I need you to design a starter drive for the small engines in personal watercraft and quad bikes. Repair shops will change it as one complete unit, and we plan on 20,000 a year. A 12 V motor turns it. It gears the motor down, pushes a pinion into the flywheel's ring gear when the rider presses the button, and pulls it out when he lets go. A single early firing at cranking speed mustn't knock it out of mesh, and the running engine mustn't overspeed the motor. The motor's cable is the only wire we have.

The engine is fixed. Two 10 H7 bushings carry the unit, 14 mm deep in the crankcase and 12 mm deep in the cover, with inner faces 67 mm apart. Measured from the crankcase bushing's inner face, the ring gear lies from 15 to 23 mm and the motor's pinion from 58 to 67 mm. The ring gear is module 1.5, 20 degrees, with its pitch line 17.25 mm from our axis. The motor's pinion has 9 teeth, module 0.8, 20 degrees, shifted out by 0.4 module, with its centre 27.29 mm from ours. We need a reduction of 6.2, give or take 0.1. Seen from the cover, the unit is driven anticlockwise. It has to fit in a 54 mm bore.

Turning the engine over its first compression takes 10 N m at the pinion. If the engine jams, the motor stalls at twice that, and nothing may break. After that the unit cranks at about 2,000 rpm. At rest the pinion must stay at least 1 mm clear of the ring gear, even on a shaking engine. Plan for 10,000 starts without service, from -20 to 100 °C, in damp air behind the engine's cover.

**Design reasoning**

**What the engine asks for**

The ring gear is 8 mm wide and must be 1 mm clear at rest, so the pinion has to travel a little over 9 mm. The torque path must carry 10 N m in service and 20 N m at stall. The hold in mesh must work at 2,000 rpm and vanish when the shaft slows.

**Throwing the pinion without a second wire**

A solenoid and fork would need their own switching, and there is only the motor's cable. So the motor's snatch does the work: the pinion group sits on a helical spline, lags by its inertia and screws itself forward.

The stroke is 9.2 mm. With a lead of 30 mm that takes 110 degrees of lag. Cranking thrust is 2π × 10,000 / 30 = 2.1 kN. A 15 mm lead would double both, so 30 mm stays. The spline has six starts, 14 mm across, right-handed because the unit is driven anticlockwise seen from the cover. At full throw 5.8 mm of its length is fully engaged, and 10 N m presses its flanks with 10,000 / (6.4 × 6 × 1.2 × 5.8) = 37 MPa.

The tube's nose stops on a collar, which a round-wire clip holds on the shaft. Thrust returns through the shaft to the spline, so the engine's bushings don't carry it. The collar's recess hoops the clip and is rounded to its wire.

**Filling a fixed centre distance**

With 9 motor teeth, 56 teeth come nearest to a reduction of 6.2, at 6.22. Unshifted, such a gear has tips of 46.4 mm and a contact ratio of only 0.38 at 27.29 mm centres, so it would skip. With 58 teeth the ratio is 6.44, outside the limits. I keep 56 and shift the teeth out by 1.25 module, to 48.4 mm tips. The path of contact is then 11.94 + 3.29 - 12.16 = 3.07 mm on a base pitch of 2.36 mm, a ratio of 1.30. The price is a narrow tip land of 0.30 mm, so the hard case must be thin, about 0.14 mm.

The gear stays fixed on the shaft, in mesh with the motor. A ground pilot centres it and a hardened knurl cuts into its bore, from which the case has been ground.

**Letting the engine run ahead**

A plain screw-out pinion protects the motor, but leaves mesh at the first firing. I put a one-way roller clutch between spline sleeve and pinion. Six 5 x 8 mm rollers run on a 24 mm race, with a lock angle of 3.3 degrees, which needs friction of only tan 3.3° = 0.058. At 10 N m each roller is pressed with 10,000 / (12 × 6 × 0.058) = 2.4 kN, or about 2,400 MPa of line contact; at stall it is 3,400 MPa. Three rollers would see 4,800 MPa at stall, over the 4,000 MPa that I allow hardened races. A folded strip spring keeps each roller ready.

**Holding in at speed, letting go when slow**

A spring detent strong enough to resist the return spring would also hold after the button is released. The hold must therefore depend on speed. Three weights ride with the sleeve inside a stepped cup that is fixed to the gear. At rest they lie in its 44 mm bore with 0.6 mm of radial clearance. The throw carries them into the 47 mm mouth, where they move out 2.1 mm and stand about 0.3 mm in front of a 45 degree shoulder.

Each weighs 11.4 g and a garter spring draws it in with 2.1 N, so it starts out at √(2.1 / (0.0114 × 0.0133)) = 118 rad/s, or 1,100 rpm. Holding against the return spring takes about 1,800 rpm, and an estimated 1,900 with clutch drag.

The return spring has 0.8 mm wire, a 12 mm mean diameter and 7 active coils: 0.34 N/mm, 7 N at rest and 10 N at full throw. It resists the throw with only 10 × 30 / 2π, about 50 N mm.

**A pinion that can be hobbed**

The ring gear's pitch line gives 23 teeth of module 1.5, with 37.5 mm tips. Made in one piece with the clutch drum, the teeth would leave a hob no run-out. So the pinion slips over the drum's tube and 24 round flutes drive it, at 30 MPa even at stall. A hub ring swaged into a groove clamps pinion and flange against the drum. The 45.5 mm flange is a flat guard: the ring gear's side would meet it before the clutch cover. Backlash of 0.3 mm and chamfered tooth ends help the pinion in.

**Materials and processes at 20,000 a year**

- Shaft, gear, pinion, drum, sleeve and collar are case-hardening steel 16MnCr5, cold formed near to shape. All but the collar are then machined. The helix is chased, so it runs out freely at both ends. The sleeve's race and the journals are ground after hardening.
- Cup and cover are deep drawn from DC01, 1 and 0.8 mm thick, with even walls and rounded corners.
- Flange, washers and weight plate are stamped. The plate's six tabs guide the weights, and it is carbonitrided because it stops them at both ends of the throw.
- The weights are sintered. Their garter groove is a rebate that the plate closes, so the press tool needs no undercut.
- The hub ring is turned from mild steel, which flows when swaged.
- Most outer pieces are zinc plated against damp; the drum is blackened and the journals stay bare.

**Bought parts**

These are the rollers, an oil-soaked bronze bush (10 x 14 x 10), the garter spring, the DIN 7993 front clip and a DIN 471 circlip.

**Order of assembly**

1. Stake the cup to the gear, whose lip must be kept free of the hard case, and press both on the shaft.
2. Press the bush into the drum. Add sleeve, rollers, roller springs, grease and washer, then roll the cover's rim over the drum. This comes before the pinion, while the die has a free way over the tube.
3. Add flange, pinion and hub ring, and swage the ring.
4. Add weight plate, weights with their garter spring, rear washer and circlip.
5. Screw this group onto the greased spline from the front. Add return spring, collar and clip.

**Check against the brief**

- 54 mm bore: met, 49 mm at the cup's mouth.
- One complete unit: met, the front clip and the pressed gear keep every piece on the shaft.
- Bushings: met. Journals are 9.97 mm, with 0.025 to 0.055 mm of play. The unit has 0.8 mm of end float, and within it neither shaft end reaches the floor of its hole. Forward, only the return spring's 7 N holds that limit at rest.
- Reduction: met, 6.22.
- Clear of the ring gear: 1.3 mm at the worst end of the float, but not shown on a shaking engine. Beyond the 7 N preload the shaft can slide 0.8 mm to its hole's floor and the drum 0.5 mm on the sleeve, which leaves nothing. The collar needs a stop behind it and the drum less play; the preload must be worked out from the engine's acceleration, which I have to ask for, and tested.
- Mesh: 7.1 to 7.9 mm of tooth width. When thrown, the flange clears the ring gear by about 0.3 mm at the tight end of the float.
- 10 N m, and 20 at stall: to be tested. At stall the shaft's seat sees 76 MPa in torsion, the spline 75 MPa and the rollers 3,400 MPa. The clip's local contact is estimated at 2,000 MPa. The knurl's grip and the shock of picking up the engine need samples.
- Holding through an early firing: to be tested. The margin from 1,900 to 2,000 rpm is thin, and during the slow first compression the latch isn't out yet. Heavier weights would widen the margin; whether the pinion stays in mesh without the latch must be worked out.
- Withdrawal: to be tested. A dry, rough shoulder could hold the weights under a hard push; if it does, it must be smoothed and greased.
- Motor protected from overspeed: to be tested. The clutch lets the engine run ahead, but its drag is to be measured.
- 10,000 starts: to be tested. The weight plate is the piece I trust least; the stress in its tabs at the stops has to be calculated before release.
- -20 to 100 °C: to be tested; cold grease may slow throw and rollers, so a low-temperature grade is still to be chosen.
- Damp air: to be tested. Nothing is sealed, so the unit relies on the engine's cover, plating and grease.
- 20,000 a year: the processes suit it; cost is not worked out.

design.py (build123d, millimetres) builds the pieces and their assembly, and ends with product, the parts list, where each made piece names the folder of its shop programs.

FILE: design.py
"""Inertia starter drive: reduction gear, helical throw, roller clutch and centrifugal latch.

Each piece is built along its own z axis, from its front face (the stop collar's end) rearward.
"""
import math

from build123d import *


# Places along the shaft, from its front end
LENGTH = 90
COLLAR_AT, NOSE_AT, PINION_AT, TEETH_AT, COVER_AT, CUP_AT, GEAR_AT = 13.2, 26.4, 30.8, 37.5, 49.2, 54, 71

# Edges, fits and teeth
CHAMFER, FILLET, BREAK = 0.4, 0.5, 0.2
PRESS, KNURL_PRESS = 0.02, 0.08  # interference of a ground seat and of a knurled one
PRESSURE_ANGLE, BACKLASH = 20, 0.08

# Reduction gear; it meshes with a motor pinion of module 0.8, 20 degrees
GEAR_M, GEAR_TEETH, GEAR_SHIFT, GEAR_W, GEAR_CHAMFER = 0.8, 56, 1.25, 8.4, 0.6
GEAR_D = GEAR_M * (GEAR_TEETH + 2 + 2 * GEAR_SHIFT)
RECESS_D, RECESS_DEPTH = 29, 1  # room for the sleeve's tail and circlip
BOSS_D, RIM_BORE, DISH = 17, 41, 0.8  # thrust boss and rim of the rear face, and the depth between them
LIP_D, LIP_PLAY, STAKE_D, STAKE_T = 31, 0.2, 33, 0.6  # lip staked over the cup's floor

# Weight cup
CUP_T, CUP_MOUTH_D, CUP_D, CUP_MOUTH_L = 1, 49, 46, 5.8
CUP_CORNER, CUP_SHOULDER, CUP_NECK, CUP_LEAN = 2.5, 1.5, 0.3, 45  # outside radii, and the step's slope in degrees: too shallow to wedge the weights
CUP_L = GEAR_AT - CUP_AT

# Shaft
SHAFT_D, JOURNAL_PLAY = 10, 0.03  # journals e7, for the bush and the engine's 10 H7 bushings
SHAFT_FRONT_CHAMFER = 0.7
CENTRE_D = 2.5  # 60 degree centre holes
SEAT_D, KNURL_L, SEAT_TAPER = 11, 4.6, 0.6  # a ground pilot centres the gear, and a knurl cuts into its bore, which has no hard case
SPLINE_D, SPLINE_ROOT, SPLINE_L, SPLINE_PLAY = 14, 11.4, 18.5, 0.2  # helical spline
LEAD, STARTS, GROOVE_W = 30, 6, 2.65
SEAT_AT = GEAR_AT + RECESS_DEPTH
SPLINE_AT, JOURNAL_AT = SEAT_AT - SPLINE_L, GEAR_AT + GEAR_W
JOURNAL_D, SPLINE_TAPER = SHAFT_D - JOURNAL_PLAY, (SPLINE_D - SHAFT_D) / 2

# Stop collar and front clip, DIN 7993 A10
COLLAR_D, COLLAR_HEAD, COLLAR_EDGE, SKIRT_D = 20, 4, 0.7, 15.7
COLLAR_L, COLLAR_BORE, SKIRT_BORE, COLLAR_FLOOR = 15, 10.2, 13.4, 4
HOOP_D, HOOP_MOUTH, HOOP_DEPTH = 10.9, 11.5, 1.6  # recess that hoops the clip; its floor is rounded like the groove
CLIP_WIRE, CLIP_GAP, CLIP_GROOVE_D, CLIP_GROOVE_R = 0.8, 2, 9.2, 0.5
CLIP_AT = COLLAR_AT + HOOP_DEPTH - CLIP_WIRE / 2
STROKE = NOSE_AT - COLLAR_AT - COLLAR_HEAD

# Pinion and flange, clamped on the drum's serrated tube by the hub ring
PINION_M, PINION_TEETH, PINION_W, PINION_CHAMFER, HUB_D = 1.5, 23, 8.2, 1, 25
PINION_BACKLASH = 0.3  # lets it shoot into a ring gear of module 1.5, 20 degrees
PINION_D = PINION_M * (PINION_TEETH + 2)
LEAD_IN, LEAD_IN_R = 0.8, 16.6  # depth and inner end of the 45 degree chamfer on each tooth's trailing flank
RING_D, RING_W = 24, 3.6
RING_GROOVE_D, RING_GROOVE_W = 20, 1.5  # the ring is swaged into a groove of the serration
FLANGE_D, FLANGE_T = 45.5, 2
TUBE_D, TUBE_PLAY = 21, 0.15  # ring, pinion and flange slip over it
FLUTES, FLUTE_D, FLUTE_DEPTH, FLUTE_L = 24, 2.5, 0.6, 10
RIDGE_L = 5.2  # the pinion's ridges, which lie in the flutes
FLUTE_R, SLIP_BORE = (TUBE_D + FLUTE_D) / 2 - FLUTE_DEPTH, TUBE_D + TUBE_PLAY
HUB_END = TEETH_AT - PINION_AT
PINION_L = HUB_END + PINION_W
RING_AT, FLANGE_AT = PINION_AT - RING_W, TEETH_AT + PINION_W

# Clutch drum and cover
COVER_T, BEAD_D, BEAD_W, BEAD_R = 0.8, 48.2, 4.4, 1.9
COVER_LIP_D, COVER_HOLE, COVER_NECK, COVER_CORNER, COVER_PLAY = 42.4, 22, 0.8, 1.6, 0.3
DRUM_D, DRUM_HUB_D, DRUM_FLOOR, DRUM_CHAMFER, POCKET_DEPTH = 40.4, 37, 2.9, 0.7, 8.5
WELL_D, WELL_DEPTH, WEB_BORE, WEB_T = 16.1, 11.5, 10.6, 1.5  # seat of the return spring
BUSH_D, BUSH_L = 14, 10  # pressed in on a mandrel, which leaves its bore at 10 H7
WASHER_D, WASHER_BORE, WASHER_T = 39.2, 20.8, 0.8  # centred by the cover's corner
TUBE_L = FLANGE_AT + FLANGE_T - NOSE_AT
SLEEVE_AT = NOSE_AT + TUBE_L + DRUM_FLOOR
DRUM_RIM_D, DRUM_RIM_FRONT = BEAD_D - 2 * COVER_T, COVER_AT + COVER_T - NOSE_AT
DRUM_RIM_BACK = DRUM_RIM_FRONT + BEAD_W - 2 * COVER_T
WASHER_AT = SLEEVE_AT + POCKET_DEPTH
DRUM_L, COVER_L = WASHER_AT - NOSE_AT, WASHER_AT + WASHER_T + COVER_T - COVER_AT

# Rollers, DIN 5402, and their pockets
ROLLERS, ROLLER_D, ROLLER_L, RACE_D, RACE_PLAY = 6, 5, 8, 24, 0.4
LOCK_ANGLE, RELEASE, TAKE_UP = 3.3, 6, 8  # degrees; a roller's room toward the wide and the narrow end
PUSHER_T, PUSHER_W, PUSHER_H, PUSHER_FOLDS = 0.05, 8, 3.8, 8  # accordion spring, which fills its pocket from floor to washer
PUSHER_L, PUSHER_FREE, PUSHER_SLANT, PUSHER_ROOM = 5, 7.2, 12, 4.3  # 0.4 N/mm: it presses with 0.9 N
PUSHER_PITCH = (PUSHER_L - PUSHER_T) / PUSHER_FOLDS
ROLLER_R = (RACE_D + ROLLER_D) / 2
ROLLER = Vector(ROLLER_R, 0)
RAMP_CENTRE = ROLLER - ROLLER.rotate(Axis.Z, 2 * LOCK_ANGLE)  # the ramp is an arc off the race's centre
PUSHER_WAY = Vector(0, -1).rotate(Axis.Z, -PUSHER_SLANT)

# Spline sleeve and centrifugal latch
SLEEVE_D, SLEEVE_FLAT, SLEEVE_PLAY, END_PLAY = 20, 9, 0.05, 0.5
SLEEVE_MOUTH = 1.5  # chamfer that takes the thin ends off the spline's ribs
WEIGHTS, WEIGHT_R, WEIGHT_T, WEIGHT_SPAN, WEIGHT_PLAY = 3, 21.4, 5.6, 116, 0.15
GARTER_D, GARTER_SEAT, REBATE = 2, 18.8, 2.3  # the rebate and the plate make the garter's groove
GARTER_FREE, GARTER_BITE = 34, 0.2  # its bore when free; how far it is drawn into the weights
PLATE_D, PLATE_T, PLATE_GAP, PLATE_PLAY, BEND_K = 43, 1, 0.6, 0.15, 0.38
TAB_X, TAB_Y, TAB_W, TAB_H, TAB_BEND = 14.2, 3.6, 4.8, 4.6, 0.5  # tabs as wide as the slots and the plate's hole allow, so that no weight cocks
FLAT_TURN = 180 / WEIGHTS  # the sleeve's flats drive the plate between the tabs, where it is solid
SLOT_W, SLOT_END, SLOT_PLAY = 1.9, 16.9, 0.12  # a weight's slots; it is guided by their outer walls
CIRCLIP_T, CIRCLIP_GROOVE_D, CIRCLIP_GROOVE_W = 1.2, 19, 1.3  # DIN 471 20 x 1.2
CIRCLIP_LUG, CIRCLIP_B, CIRCLIP_HOLE, CIRCLIP_GAP = 4, 2.6, 2, 3.6
SLEEVE_L, RACE_L = SEAT_AT - SLEEVE_AT, POCKET_DEPTH - END_PLAY
TAB_ROOT, TAB_ARC = TAB_Y - PLATE_T / 2 - TAB_BEND, math.pi / 2 * (TAB_BEND + BEND_K * PLATE_T)
TAB_END = TAB_ROOT + TAB_ARC + TAB_H - TAB_BEND  # a tab's tip in the flat
PLATE_AT = COVER_AT + COVER_L + PLATE_GAP
WEIGHT_AT = PLATE_AT + PLATE_T + WEIGHT_PLAY
REAR_WASHER_AT = WEIGHT_AT + WEIGHT_T + WEIGHT_PLAY
CIRCLIP_AT = REAR_WASHER_AT + WASHER_T
WEIGHT_TRAVEL = CUP_MOUTH_D / 2 - CUP_T - WEIGHT_R

# Return spring
SPRING_WIRE, SPRING_D, SPRING_COILS, SPRING_FREE = 0.8, 12.8, 7, 41
SPRING_AT = COLLAR_AT + COLLAR_FLOOR
SPRING_L = NOSE_AT + WELL_DEPTH - SPRING_AT

FOOT = (Align.CENTER, Align.CENTER, Align.MIN)


def section(corners):
    """Half section of a round piece. A corner is (diameter, z), or (diameter, z, radius) if it is rounded."""
    with BuildSketch(Plane.XZ) as half:
        Polygon(*[(d / 2, z) for d, z, *_ in corners], align=None)
        for d, z, radius in (c for c in corners if len(c) == 3):
            fillet(half.vertices().sort_by_distance((d / 2, z, 0))[0], radius)
    return half.sketch


def flank_angle(module, teeth, r, shift=0, backlash=BACKLASH):
    """Half the angle of a gap between involute teeth at radius r, in degrees."""
    pitch, alpha = module * teeth / 2, math.radians(PRESSURE_ANGLE)
    roll = math.acos(min(1, pitch * math.cos(alpha) / r))
    gap = module * (math.pi / 2 - 2 * shift * math.tan(alpha)) + backlash
    return math.degrees(gap / (2 * pitch) + math.tan(roll) - roll - math.tan(alpha) + alpha)


def tooth_gaps(module, teeth, shift=0, backlash=BACKLASH):
    """All gaps of a spur gear, with a tooth on +x."""
    root, tip = module * (teeth / 2 + shift - 1.25), module * (teeth / 2 + shift + 1.1)
    radii = [root + (tip - root) * k / 6 for k in range(7)]
    flank = [Vector(r, 0).rotate(Axis.Z, flank_angle(module, teeth, r, shift, backlash)) for r in radii]
    with BuildSketch() as gap:
        with BuildLine():
            mirror(Spline(*flank), Plane.XZ)
            for end in flank[0], flank[-1]:
                Line(end, (end.X, -end.Y))
        make_face()
        fillet(gap.vertices().group_by(Axis.X)[0], 0.3 * module)
    with BuildSketch() as gaps:
        with PolarLocations(0, teeth, 180 / teeth):
            add(gap.sketch)
    return gaps.sketch


def spline_groove(inner_d, outer_d, start, length):
    """One square groove of the helical spline; it crosses +x at z = start."""
    with BuildPart() as groove:
        with BuildLine():
            Helix(LEAD, length, outer_d / 2, center=(0, 0, start))
        with BuildSketch(Plane.XZ):
            with Locations(((inner_d + outer_d) / 4, start)):
                Rectangle((outer_d - inner_d) / 2, GROOVE_W)
        sweep(is_frenet=True)
    return groove.part


def make_shaft():
    d, knurl, pilot, c = JOURNAL_D, SEAT_D + KNURL_PRESS, SEAT_D + PRESS, CHAMFER  # the knurl is drawn plain, at its mean diameter
    centre = CENTRE_D / 2 / math.tan(math.radians(30))
    with BuildPart() as shaft:
        revolve(section([
            (0, centre), (CENTRE_D, 0), (d - 2 * SHAFT_FRONT_CHAMFER, 0), (d, SHAFT_FRONT_CHAMFER), (d, SPLINE_AT),
            (SPLINE_D, SPLINE_AT + SPLINE_TAPER), (SPLINE_D, SEAT_AT), (knurl, SEAT_AT), (knurl, SEAT_AT + KNURL_L),
            (pilot, SEAT_AT + KNURL_L), (pilot, JOURNAL_AT - SEAT_TAPER),
            (d, JOURNAL_AT), (d, LENGTH - c), (d - 2 * c, LENGTH), (CENTRE_D, LENGTH), (0, LENGTH - centre)]))
        with Locations((0, 0, CLIP_AT)):
            Torus(CLIP_GROOVE_D / 2 + CLIP_GROOVE_R, CLIP_GROOVE_R, mode=Mode.SUBTRACT)
        groove = spline_groove(SPLINE_ROOT, SPLINE_D + 1, SLEEVE_AT - GROOVE_W, SLEEVE_L + 2 * GROOVE_W)
        with PolarLocations(0, STARTS, 180 / STARTS):
            add(groove, mode=Mode.SUBTRACT)
    return shaft.part


def make_gear(staked=True):
    c, top = GEAR_CHAMFER, -CUP_T - STAKE_T
    if staked:
        lip = [(RECESS_D, top), (STAKE_D, top), (STAKE_D, -CUP_T), (LIP_D, -CUP_T)]
    else:
        top = -CUP_T - STAKE_T * (STAKE_D**2 - RECESS_D**2) / (LIP_D**2 - RECESS_D**2)
        lip = [(RECESS_D, top), (LIP_D, top)]
    with BuildPart() as gear:
        revolve(section([
            (SEAT_D, RECESS_DEPTH + CHAMFER), (SEAT_D + 2 * CHAMFER, RECESS_DEPTH), (RECESS_D, RECESS_DEPTH), *lip,
            (LIP_D, 0), (GEAR_D - 2 * c, 0), (GEAR_D, c), (GEAR_D, GEAR_W - c), (GEAR_D - 2 * c, GEAR_W),
            (RIM_BORE, GEAR_W), (RIM_BORE - DISH, GEAR_W - DISH), (BOSS_D + DISH, GEAR_W - DISH), (BOSS_D, GEAR_W), (SEAT_D, GEAR_W)]))
        extrude(tooth_gaps(GEAR_M, GEAR_TEETH, GEAR_SHIFT), GEAR_W, dir=(0, 0, 1), mode=Mode.SUBTRACT)
    return gear.part


def cup_skin(inset):
    """The cup's wall from mouth to floor, inset from its outside."""
    step, lean = (CUP_MOUTH_D - CUP_D) / 2, math.radians(CUP_LEAN)
    shift = inset * math.tan(lean / 2)
    return [(CUP_MOUTH_D - 2 * inset, 0), (CUP_MOUTH_D - 2 * inset, CUP_MOUTH_L - shift, CUP_SHOULDER - inset),
            (CUP_D - 2 * inset, CUP_MOUTH_L + step / math.tan(lean) - shift, CUP_NECK + inset),
            (CUP_D - 2 * inset, CUP_L - inset, CUP_CORNER - inset), (LIP_D + LIP_PLAY, CUP_L - inset)]


def make_cup():
    with BuildPart() as cup:
        revolve(section(cup_skin(0) + cup_skin(CUP_T)[::-1]))
        fillet(cup.faces().sort_by(Axis.Z)[0].outer_wire().edges(), FILLET)
    return cup.part


def make_collar():
    with BuildPart() as collar:
        revolve(section([
            (COLLAR_BORE, 0), (COLLAR_D, 0, COLLAR_EDGE), (COLLAR_D, COLLAR_HEAD, FILLET), (SKIRT_D, COLLAR_HEAD, BREAK),
            (SKIRT_D, COLLAR_L, BREAK), (SKIRT_BORE, COLLAR_L), (SKIRT_BORE, COLLAR_FLOOR, BREAK), (COLLAR_BORE, COLLAR_FLOOR)]))
        revolve(section([(0, 0), (HOOP_MOUTH, 0), (HOOP_D, HOOP_DEPTH / 3), (HOOP_D, HOOP_DEPTH, CLIP_GROOVE_R), (0, HOOP_DEPTH)]), mode=Mode.SUBTRACT)
    return collar.part


def lead_in_line():
    """Inner and outer end of the bottom of a tooth's lead chamfer, in the first gap."""
    gap = 180 / PINION_TEETH
    return [Vector(r, 0).rotate(Axis.Z, gap + flank_angle(PINION_M, PINION_TEETH, r, 0, PINION_BACKLASH) - 1) for r in (LEAD_IN_R, PINION_D / 2 + 0.5)]


def pinion_hole():
    """The drum's serration, with play all round."""
    with BuildSketch() as hole:
        Circle(SLIP_BORE / 2)
        with PolarLocations(FLUTE_R, FLUTES):
            Circle((FLUTE_D - TUBE_PLAY) / 2, mode=Mode.SUBTRACT)
    return hole.sketch


def make_pinion():
    c = CHAMFER
    inner, outer = lead_in_line()
    with BuildPart() as lead_in:
        with BuildSketch(Plane(inner, x_dir=(0, 0, 1), z_dir=outer - inner)):
            Polygon((LEAD_IN, 0), (0, LEAD_IN), (0, -LEAD_IN), align=None)
        extrude(amount=(outer - inner).length, dir=outer - inner)
    with BuildPart() as pinion:
        revolve(section([
            (0, 0), (HUB_D - 2 * c, 0), (HUB_D, c), (HUB_D, HUB_END, FILLET), (PINION_D - 2 * PINION_CHAMFER, HUB_END),
            (PINION_D, HUB_END + PINION_CHAMFER), (PINION_D, PINION_L - c), (PINION_D - 2 * c, PINION_L),
            (SLIP_BORE + 2 * c, PINION_L), (SLIP_BORE, PINION_L - c), (SLIP_BORE, RIDGE_L), (0, RIDGE_L)]))
        extrude(pinion_hole(), RIDGE_L, dir=(0, 0, 1), mode=Mode.SUBTRACT)
        extrude(tooth_gaps(PINION_M, PINION_TEETH, 0, PINION_BACKLASH), PINION_L, dir=(0, 0, 1), mode=Mode.SUBTRACT)
        with Locations((0, 0, HUB_END)), PolarLocations(0, PINION_TEETH):
            add(lead_in.part, mode=Mode.SUBTRACT)
    return pinion.part


def make_ring(outside=RING_D, bore=TUBE_D, swaged=True):
    """Swaged shut while the press holds it down on the pinion."""
    with BuildPart() as ring:
        add(disc(outside, bore, RING_W))
        chamfer(ring.edges().filter_by(GeomType.CIRCLE), BREAK)
        if swaged:
            with Locations((0, 0, (RING_W - RING_GROOVE_W) / 2)):
                add(disc(outside, RING_GROOVE_D, RING_GROOVE_W))
    return ring.part


def disc(outside, bore, thickness):
    with BuildPart() as part:
        Cylinder(outside / 2, thickness, align=FOOT)
        Hole(bore / 2)
    return part.part


def make_flange():
    with BuildPart() as flange:
        add(disc(FLANGE_D, SLIP_BORE, FLANGE_T))
        fillet(flange.faces().sort_by(Axis.Z)[0].outer_wire().edges(), CHAMFER)  # the blank's rolled-over edge
    return flange.part


def make_washer():
    return disc(WASHER_D, WASHER_BORE, WASHER_T)


def clutch_room():
    """The race's bore with the wedge pockets; each narrows the way that the sleeve drives."""
    narrow = RAMP_CENTRE + (ROLLER - RAMP_CENTRE).rotate(Axis.Z, TAKE_UP)
    wall = ROLLER + PUSHER_WAY * (ROLLER_D / 2 + PUSHER_L)
    side = PUSHER_WAY.rotate(Axis.Z, 90) * PUSHER_ROOM / 2
    nose = narrow + Vector(0, ROLLER_D / 2 - 0.1).rotate(Axis.Z, TAKE_UP)
    with BuildSketch() as pocket:
        with BuildLine() as path:
            CenterArc(RAMP_CENTRE, ROLLER_R, 2 * LOCK_ANGLE - RELEASE, RELEASE + TAKE_UP)
        SlotArc(path.edge(), ROLLER_D)
        Polygon(nose / 2, wall - side * 2, wall + side, ROLLER + side, nose, align=None)
        fillet(pocket.vertices().sort_by_distance(wall + side)[0], FILLET)
    with BuildSketch() as room:
        Circle((RACE_D + RACE_PLAY) / 2)
        with PolarLocations(0, ROLLERS):
            add(pocket.sketch)
    return room.sketch


def make_drum():
    rim, front, back, c = DRUM_RIM_D, DRUM_RIM_FRONT, DRUM_RIM_BACK, DRUM_CHAMFER
    floor, web = TUBE_L + DRUM_FLOOR, WELL_DEPTH + WEB_T
    with BuildPart() as drum:
        revolve(section([
            (WELL_D, 0), (TUBE_D - 2 * BREAK, 0), (TUBE_D, BREAK), (TUBE_D, TUBE_L, BREAK), (DRUM_HUB_D, TUBE_L),
            (DRUM_HUB_D, front, FILLET), (rim - 2 * c, front), (rim, front + c),
            (rim, back - c), (rim - 2 * c, back), (DRUM_D, back, FILLET), (DRUM_D, DRUM_L), (RACE_D, DRUM_L), (RACE_D, floor),
            (BUSH_D + 2 * CHAMFER, floor), (BUSH_D, floor - CHAMFER), (BUSH_D, web), (WEB_BORE, web), (WEB_BORE, WELL_DEPTH), (WELL_D, WELL_DEPTH, FILLET)]))
        with Locations((0, 0, RING_AT - NOSE_AT + (RING_W - RING_GROOVE_W) / 2)):
            add(disc(RING_D, RING_GROOVE_D, RING_GROOVE_W), mode=Mode.SUBTRACT)
        with PolarLocations(FLUTE_R, FLUTES):
            Cylinder(FLUTE_D / 2, FLUTE_L, align=FOOT, mode=Mode.SUBTRACT)
        extrude(Pos(Z=DRUM_L) * clutch_room(), POCKET_DEPTH, dir=(0, 0, -1), mode=Mode.SUBTRACT)
    return drum.part


def cover_skin(inset, rim_at=None):
    """The cover's wall from rim to floor, inset from its outside; with rim_at, as drawn, before the rim is rolled."""
    bead, body = BEAD_D - 2 * inset, DRUM_D + COVER_PLAY + 2 * (COVER_T - inset)
    rim = [(COVER_LIP_D, inset), (bead, inset, BEAD_R - inset)] if rim_at is None else [(bead, rim_at)]
    return [*rim, (bead, BEAD_W - inset, BEAD_R - inset), (body, BEAD_W - inset, COVER_NECK + inset),
            (body, COVER_L - inset, COVER_CORNER - inset), (COVER_HOLE, COVER_L - inset)]


def make_cover(rim_at=None):
    with BuildPart() as cover:
        revolve(section(cover_skin(0, rim_at) + cover_skin(COVER_T, rim_at)[::-1]))
    return cover.part


def make_sleeve():
    d, bore, c = SLEEVE_D - SLEEVE_PLAY, SPLINE_ROOT + SPLINE_PLAY, CHAMFER
    slot, mouth = CIRCLIP_AT - SLEEVE_AT, bore + 2 * SLEEVE_MOUTH
    with BuildPart() as sleeve:
        revolve(section([
            (bore, SLEEVE_MOUTH), (mouth, 0), (RACE_D - 2 * c, 0), (RACE_D, c), (RACE_D, RACE_L), (d, RACE_L, FILLET), (d, slot),
            (CIRCLIP_GROOVE_D, slot), (CIRCLIP_GROOVE_D, slot + CIRCLIP_GROOVE_W), (d, slot + CIRCLIP_GROOVE_W), (d, SLEEVE_L - c),
            (d - 2 * c, SLEEVE_L), (mouth, SLEEVE_L), (bore, SLEEVE_L - SLEEVE_MOUTH)]))
        groove = spline_groove(bore - 1, SPLINE_D + SPLINE_PLAY, -GROOVE_W, SLEEVE_L + 2 * GROOVE_W)
        with PolarLocations(0, STARTS):
            add(groove, mode=Mode.SUBTRACT)
        with Locations((0, 0, PLATE_AT - SLEEVE_AT)), PolarLocations(SLEEVE_FLAT, WEIGHTS):
            Box(SLEEVE_D, SLEEVE_D, SLEEVE_L, align=(Align.MIN, Align.CENTER, Align.MIN), mode=Mode.SUBTRACT)
    return sleeve.part


def plate_hole():
    with BuildSketch() as hole:
        Circle((SLEEVE_D + PLATE_PLAY) / 2)
        with PolarLocations(SLEEVE_FLAT + PLATE_PLAY, WEIGHTS, FLAT_TURN):
            Rectangle(SLEEVE_D, SLEEVE_D, align=(Align.MIN, Align.CENTER), mode=Mode.SUBTRACT)
    return hole.sketch

def make_plate():
    t = PLATE_T
    with BuildPart() as tabs:
        with BuildSketch(Plane.YZ.offset(TAB_X)) as bent:
            Rectangle(2 * TAB_Y + t, t + TAB_H, align=(Align.CENTER, Align.MIN))
            fillet(bent.vertices().group_by(Axis.Y)[0], TAB_BEND + t)
            with Locations((0, t)):
                RectangleRounded(2 * TAB_Y - t, 2 * TAB_H, TAB_BEND, align=(Align.CENTER, Align.MIN), mode=Mode.SUBTRACT)
        extrude(amount=TAB_W / 2, both=True)
    with BuildSketch() as window:  # frees a tab; the reliefs beside its bend end round
        Rectangle(TAB_W + 2 * t, TAB_END - TAB_ROOT + t, align=(Align.CENTER, Align.MIN))
        fillet(window.vertices().group_by(Axis.Y)[-1], t)
        with GridLocations(TAB_W + t, 0, 2, 1):
            Circle(t / 2)
    with BuildPart() as plate:
        with BuildSketch():
            Circle(PLATE_D / 2)
            add(plate_hole(), mode=Mode.SUBTRACT)
            with PolarLocations(TAB_X, WEIGHTS), Locations((0, TAB_ROOT), Location((0, -TAB_ROOT), 180)):
                add(window.sketch, mode=Mode.SUBTRACT)
        extrude(amount=t)
        with PolarLocations(0, WEIGHTS):
            add(tabs.part)
    return plate.part


def make_weight():
    slot_y = TAB_Y + PLATE_T / 2 + SLOT_PLAY - SLOT_W / 2
    with BuildPart() as weight:
        revolve(section([
            (SLEEVE_D, 0), (2 * GARTER_SEAT, 0), (2 * GARTER_SEAT, REBATE), (2 * WEIGHT_R, REBATE),
            (2 * WEIGHT_R, WEIGHT_T), (SLEEVE_D, WEIGHT_T)]).rotate(Axis.Z, -WEIGHT_SPAN / 2), revolution_arc=WEIGHT_SPAN)
        with BuildSketch():
            with Locations((SLOT_END, slot_y), (SLOT_END, -slot_y)):
                RectangleRounded(GARTER_SEAT / 2, SLOT_W, FILLET, align=(Align.MAX, Align.CENTER))
        extrude(amount=WEIGHT_T, mode=Mode.SUBTRACT)
    return weight.part


def make_spring():
    return disc(SPRING_D, SPRING_D - 2 * SPRING_WIRE, SPRING_L)  # the coil as a tube


def make_pusher():
    """A strip folded to and fro, from the roller along z; its width lies along x."""
    leg = PUSHER_H - PUSHER_PITCH - PUSHER_T
    with BuildPart() as pusher:
        with BuildSketch(Plane.YZ):
            with BuildLine():
                for k in range(PUSHER_FOLDS + 1):
                    way, z = (-1) ** k, PUSHER_T / 2 + k * PUSHER_PITCH
                    line = Line((-way * leg / 2, z), (way * leg / 2, z))
                    if k < PUSHER_FOLDS:
                        JernArc(line @ 1, line % 1, PUSHER_PITCH / 2, way * 180)
            trace(line_width=PUSHER_T)
        extrude(amount=PUSHER_W / 2, both=True)
    return pusher.part


def make_roller():
    with BuildPart() as roller:
        Cylinder(ROLLER_D / 2, ROLLER_L, align=FOOT)
        fillet(roller.edges().filter_by(GeomType.CIRCLE), 0.3)
    return roller.part


def make_bush():
    with BuildPart() as bush:
        add(disc(BUSH_D, SHAFT_D, BUSH_L))
        chamfer(bush.edges().filter_by(GeomType.CIRCLE), CHAMFER)
    return bush.part


def make_garter():
    with BuildPart() as garter:
        Torus(GARTER_SEAT - GARTER_BITE + GARTER_D / 2, GARTER_D / 2)  # close-wound coils as a plain ring
    return garter.part


def make_clip():
    gap = math.degrees(2 * math.asin(CLIP_GAP / SHAFT_D))
    with BuildPart() as clip:
        Torus(SHAFT_D / 2, CLIP_WIRE / 2, major_angle=360 - gap, rotation=(0, 0, gap / 2))
    return clip.part


def make_circlip():
    inner, across = CIRCLIP_GROOVE_D / 2, (CIRCLIP_GAP + CIRCLIP_LUG) / 2
    down = math.sqrt((inner + CIRCLIP_LUG - CIRCLIP_HOLE) ** 2 - across**2)
    with BuildPart() as circlip:
        with BuildSketch() as flat:
            with Locations((0, 0.2 * CIRCLIP_B)):
                Circle(inner + 0.8 * CIRCLIP_B)
            with Locations((-across, -0.6 * inner), (across, -0.6 * inner)):
                Rectangle(CIRCLIP_LUG, inner + CIRCLIP_LUG, align=(Align.CENTER, Align.MAX))
            Circle(inner + CIRCLIP_LUG, mode=Mode.INTERSECT)
            Circle(inner, mode=Mode.SUBTRACT)
            Rectangle(CIRCLIP_GAP, inner + 2 * CIRCLIP_LUG, align=(Align.CENTER, Align.MAX), mode=Mode.SUBTRACT)
            fillet(flat.vertices(), 0.15 * CIRCLIP_B)
            with Locations((-across, -down), (across, -down)):
                Circle(CIRCLIP_HOLE / 2, mode=Mode.SUBTRACT)
        extrude(amount=CIRCLIP_T)
    return circlip.part


def at(place, angle=0):
    """A place on the shaft, which lies along +x with the cup on the floor."""
    return Plane.YZ.location * Pos(0, CUP_MOUTH_D / 2, place) * Rot(Z=180 + angle)


def point(frame, local=(0, 0, 0)):
    return tuple((frame * Pos(local)).position)


if __name__ == "__main__":
    pockets = [at(SLEEVE_AT + POCKET_DEPTH / 2, k * 360 / ROLLERS) for k in range(ROLLERS)]
    pushers = [p * Plane(ROLLER + PUSHER_WAY * ROLLER_D / 2, x_dir=(0, 0, 1), z_dir=PUSHER_WAY).location for p in pockets]
    seats = [at(WEIGHT_AT, k * 360 / WEIGHTS) for k in range(WEIGHTS)]
    washer, roller, pusher, weight = make_washer(), make_roller(), make_pusher(), make_weight()
    assembly = Compound(children=[
        at(0) * make_shaft(),  # Shaft-1
        at(GEAR_AT) * make_gear(),  # Reduction gear-1
        at(CUP_AT) * make_cup(),  # Weight cup-1
        at(COLLAR_AT) * make_collar(),  # Stop collar-1
        at(CLIP_AT) * make_clip(),  # Front clip-1
        at(SPRING_AT) * make_spring(),  # Return spring-1
        at(PINION_AT) * make_pinion(),  # Pinion-1
        at(RING_AT) * make_ring(),  # Hub ring-1
        at(NOSE_AT + WELL_DEPTH + WEB_T) * make_bush(),  # Bush-1
        at(FLANGE_AT) * make_flange(),  # Flange-1
        at(NOSE_AT) * make_drum(),  # Clutch drum-1
        at(COVER_AT) * make_cover(),  # Clutch cover-1
        *[p * Pos(ROLLER_R, 0, -ROLLER_L / 2) * roller for p in pockets],  # Roller
        *[p * pusher for p in pushers],  # Roller spring
        *[at(place) * washer for place in (WASHER_AT, REAR_WASHER_AT)],  # Washer
        at(SLEEVE_AT, FLAT_TURN) * make_sleeve(),  # Spline sleeve-1
        at(PLATE_AT) * make_plate(),  # Weight plate-1
        *[seat * weight for seat in seats],  # Weight
        at(WEIGHT_AT + REBATE - GARTER_D / 2) * make_garter(),  # Garter spring-1
        at(CIRCLIP_AT, FLAT_TURN + 90 / WEIGHTS) * make_circlip(),  # Circlip-1
    ])

    ZINC = "brass-coloured zinc"  # yellow passivated
    ALLOY = "case-hardening steel 16MnCr5"
    TORQUE = 10000  # N mm, the peak as the engine is turned over its first compression
    FRONT, REAR = [-1, 0, 0], [1, 0, 0]
    THROW = 360 * STROKE / LEAD
    rollers, weights = range(1, ROLLERS + 1), range(1, WEIGHTS + 1)
    product = {
        "name": "Inertia starter drive",
        "yearly": 20000,
        "part_of": "engine",
        "stands": False,
        "spec": {
            "size": [LENGTH, CUP_MOUTH_D, CUP_MOUTH_D], "use": "vehicle", "celsius": [-20, 100],
            "rpm": 3200,  # the shaft without load; it cranks at about 2,000, and the pinion overruns it
            "loads": [  # the tooth forces and the helix's thrust when cranking; they act at full throw, not at rest
                {"on": "Pinion-1", "newtons": 2 * TORQUE / (PINION_M * PINION_TEETH), "way": [0, 0, 1], "at": point(at(TEETH_AT + PINION_W / 2), (PINION_M * PINION_TEETH / 2, 0, 0))},
                {"on": "Reduction gear-1", "newtons": 2 * TORQUE / (GEAR_D - 2 * GEAR_M), "way": [0, 0, -1], "at": point(at(GEAR_AT + GEAR_W / 2), (GEAR_D / 2 - GEAR_M, 0, 0))},
                {"on": "Stop collar-1", "newtons": math.tau * TORQUE / LEAD, "way": FRONT},
            ],
        },
        "tolerances": {
            "Shaft": {"features": [{"at": [JOURNAL_D / 2, 0, z], "size": [-0.01, 0.005], "ra": 0.4} for z in (COLLAR_AT / 2, (JOURNAL_AT + LENGTH) / 2)]},
            "Reduction gear": {"features": [{"at": [0, 0, GEAR_W / 2], "d": SEAT_D, "size": "H6"}]},
            "Clutch drum": {"features": [{"at": [0, 0, WELL_DEPTH + WEB_T + BUSH_L / 2], "d": BUSH_D, "size": "H7"}]},
            "Spline sleeve": {"features": [{"at": [RACE_D / 2, 0, RACE_L / 2], "size": "h6", "ra": 0.4}]},
        },
        "spins": {"axis": REAR, "at": point(at(0))},  # the motor turns it, in two bushings of the engine
        "pieces": {
            "Shaft": {"folder": "shaft", "material": ALLOY, "finish": "ground steel"},
            "Reduction gear": {"folder": "gear", "material": ALLOY, "finish": ZINC, "set": True},
            "Weight cup": {"folder": "cup", "material": "steel DC01", "finish": ZINC},
            "Stop collar": {"folder": "collar", "material": ALLOY, "finish": ZINC},
            "Pinion": {"folder": "pinion", "material": ALLOY, "finish": ZINC},
            "Hub ring": {"folder": "ring", "material": "mild steel S235", "finish": ZINC, "set": True},
            "Flange": {"folder": "flange", "material": "steel DC01", "finish": ZINC},
            "Clutch drum": {"folder": "drum", "material": ALLOY, "finish": "blackened steel"},
            "Clutch cover": {"folder": "cover", "material": "steel DC01", "finish": ZINC, "set": True},
            "Spline sleeve": {"folder": "sleeve", "material": ALLOY, "finish": "oiled steel"},
            "Washer": {"folder": "washer", "material": "spring steel", "finish": "blackened steel"},
            "Weight plate": {"folder": "plate", "material": "steel DC01", "finish": ZINC},
            "Weight": {"folder": "weight", "material": "sintered steel", "finish": "blackened steel"},
            "Return spring": {"folder": "return_spring", "material": "spring steel", "finish": "steel"},
            "Roller spring": {"folder": "roller_spring", "material": "spring steel", "finish": "steel", "flexible": True},
            "Roller": {"bought": "cylindrical roller DIN 5402 5 x 8, 60 HRC", "material": "bearing steel 100Cr6", "finish": "ground steel", "grams": 1.2},
            "Bush": {"bought": "sintered bronze bush 10 x 14 x 10", "material": "sintered bronze SINT-A50, oil-soaked", "finish": "bronze", "grams": 5},
            "Garter spring": {"bought": f"garter spring, coil {GARTER_D} x 0.3, {GARTER_FREE} bore when free, pulls 1.2 N as fitted, 0.04 N/mm", "material": "stainless spring steel 301", "finish": "stainless steel", "grams": 1.1, "flexible": True},
            "Front clip": {"bought": "round wire snap ring DIN 7993 A10, on a shaft 10, wire 0.8", "material": "spring steel", "finish": "steel, oiled", "grams": 0.12, "flexible": True},
            "Circlip": {"bought": "shaft circlip DIN 471 20 x 1.2, groove 19 x 1.3", "material": "spring steel", "finish": "blackened spring steel", "grams": 1.3},
        },
        "bodies": {  # collar, washers and springs are captive, but free to creep round
            "shaft": ["Shaft-1", "Reduction gear-1", "Weight cup-1", "Stop collar-1", "Front clip-1", "Return spring-1"],
            "sleeve": ["Spline sleeve-1", "Weight plate-1", "Washer-2", "Circlip-1", "Garter spring-1"],
            "pinion": ["Pinion-1", "Hub ring-1", "Bush-1", "Flange-1", "Clutch drum-1", "Clutch cover-1", "Washer-1", *[f"Roller spring-{n}" for n in rollers]],
            **{f"roller {n}": [f"Roller-{n}"] for n in rollers},
            **{f"weight {n}": [f"Weight-{n}"] for n in weights},
        },
        "joins": [
            ["Reduction gear-1", "Shaft-1", "press"], ["Reduction gear-1", "Weight cup-1", "stake"], ["Front clip-1", "Shaft-1", "snap"],
            ["Hub ring-1", "Clutch drum-1", "crimp"], ["Bush-1", "Clutch drum-1", "press"],
            ["Clutch cover-1", "Clutch drum-1", "crimp"], ["Circlip-1", "Spline sleeve-1", "snap"],
        ],
        "joints": [
            {"name": "throw", "type": "screw", "on": "shaft", "moves": "sleeve", "at": point(at(SEAT_AT)), "axis": FRONT, "pitch": LEAD, "range": [0, THROW]},
            {"name": "freewheel", "type": "hinge", "on": "sleeve", "moves": "pinion", "at": point(at(SLEEVE_AT)), "axis": REAR},  # forward only: backward the rollers lock it
            *[{"name": f"release {n}", "type": "hinge", "on": "pinion", "moves": f"roller {n}", "at": point(p, RAMP_CENTRE), "axis": FRONT, "range": [0, RELEASE]}
              for n, p in zip(rollers, pockets)],
            *[{"name": f"latch {n}", "type": "slide", "on": "sleeve", "moves": f"weight {n}", "at": point(seat, (TAB_X, 0, 0)), "axis": tuple(seat.x_axis.direction),
               "range": [0, WEIGHT_TRAVEL], "after": {"throw": THROW}, "holds_by": "load"} for n, seat in zip(weights, seats)],  # speed throws them out, the garter draws them in
        ],
        "stops": [
            {"joint": "throw", "at": 0, "between": ["Spline sleeve-1", "Reduction gear-1"]},
            {"joint": "throw", "at": THROW, "between": ["Clutch drum-1", "Stop collar-1"]},
            *[{"joint": f"release {n}", "at": 0, "between": [f"Roller-{n}", "Spline sleeve-1"]} for n in rollers],
            *[{"joint": f"release {n}", "at": RELEASE, "between": [f"Roller-{n}", "Clutch drum-1"]} for n in rollers],
            *[{"joint": f"latch {n}", "at": 0, "between": [f"Weight-{n}", "Spline sleeve-1"]} for n in weights],
            *[{"joint": f"latch {n}", "at": WEIGHT_TRAVEL, "between": [f"Weight-{n}", "Weight cup-1"]} for n in weights],
        ],
        "springs": [
            {"copy": "Return spring-1", "from": ["shaft", point(at(SPRING_AT))], "to": ["pinion", point(at(SPRING_AT + SPRING_L))]},
            *[{"copy": f"Roller spring-{n}", "from": [f"roller {n}", point(p)], "to": ["pinion", point(p, (0, 0, PUSHER_L))]} for n, p in zip(rollers, pushers)],
        ],
        "bends": [["Garter spring-1", f"Weight-{n}"] for n in weights],
        "order": [  # clutch and spline are also greased
            # The weights are ringed on a mandrel of the sleeve's size, and pushed off it onto the tabs.
            {"group": "weights", "steps": [{"put": [f"Weight-{n}" for n in weights]}, {"put": ["Garter spring-1"], "from": FRONT, "travel": 10}]},
            {"group": "slider", "steps": [
                {"put": ["Clutch drum-1"]},
                {"put": ["Bush-1"], "from": REAR, "travel": 25},
                {"put": ["Spline sleeve-1"], "from": REAR, "travel": 15},
                {"put": [f"Roller-{n}" for n in rollers], "from": REAR, "travel": 25},
                {"put": [f"Roller spring-{n}" for n in rollers], "from": REAR, "travel": 25},
                {"put": ["Washer-1"], "from": REAR, "travel": 15},
                {"put": ["Clutch cover-1"], "from": REAR, "travel": 30},  # rolled shut now, while the die has a free way over the tube
                {"put": ["Flange-1"], "from": FRONT, "travel": 25},
                {"put": ["Pinion-1"], "from": FRONT, "travel": 25},
                {"put": ["Hub ring-1"], "from": FRONT, "travel": 10},
                {"put": ["Weight plate-1"], "from": REAR, "travel": 15},
                {"put": ["@weights"], "from": REAR, "travel": 15},
                {"put": ["Washer-2"], "from": REAR, "travel": 10},
                {"put": ["Circlip-1"], "from": REAR, "travel": 10}]},
            {"group": "gear", "steps": [{"put": ["Weight cup-1"]}, {"put": ["Reduction gear-1"], "from": REAR, "travel": 10}]},
            {"put": ["Shaft-1"]},
            {"put": ["@gear"], "from": REAR, "travel": 40},
            {"put": ["@slider"], "from": FRONT, "travel": 80, "lead": LEAD, "at": point(at(0))},
            {"put": ["Return spring-1"], "from": FRONT, "travel": 45},
            {"put": ["Stop collar-1"], "from": FRONT, "travel": 35},
            {"put": ["Front clip-1"], "from": FRONT, "travel": 20, "aside": {"Stop collar-1": [3, 0, 0]}},
        ],
        "show": [
            {"move": {"spin": THROW + 90, "throw": THROW}, "seconds": 1.2},
            {"move": {"spin": 720, **{f"latch {n}": WEIGHT_TRAVEL for n in weights}}, "seconds": 1.5, "steady": True},
            {"move": {"spin": 1080, "freewheel": 360, **{f"release {n}": RELEASE / 2 for n in rollers}}, "seconds": 1.5, "steady": True},
            {"move": {"spin": 1170, **{f"latch {n}": 0 for n in weights}, **{f"release {n}": 0 for n in rollers}}, "seconds": 0.7},
            {"move": {"throw": 0}, "seconds": 1.1},
        ],
    }
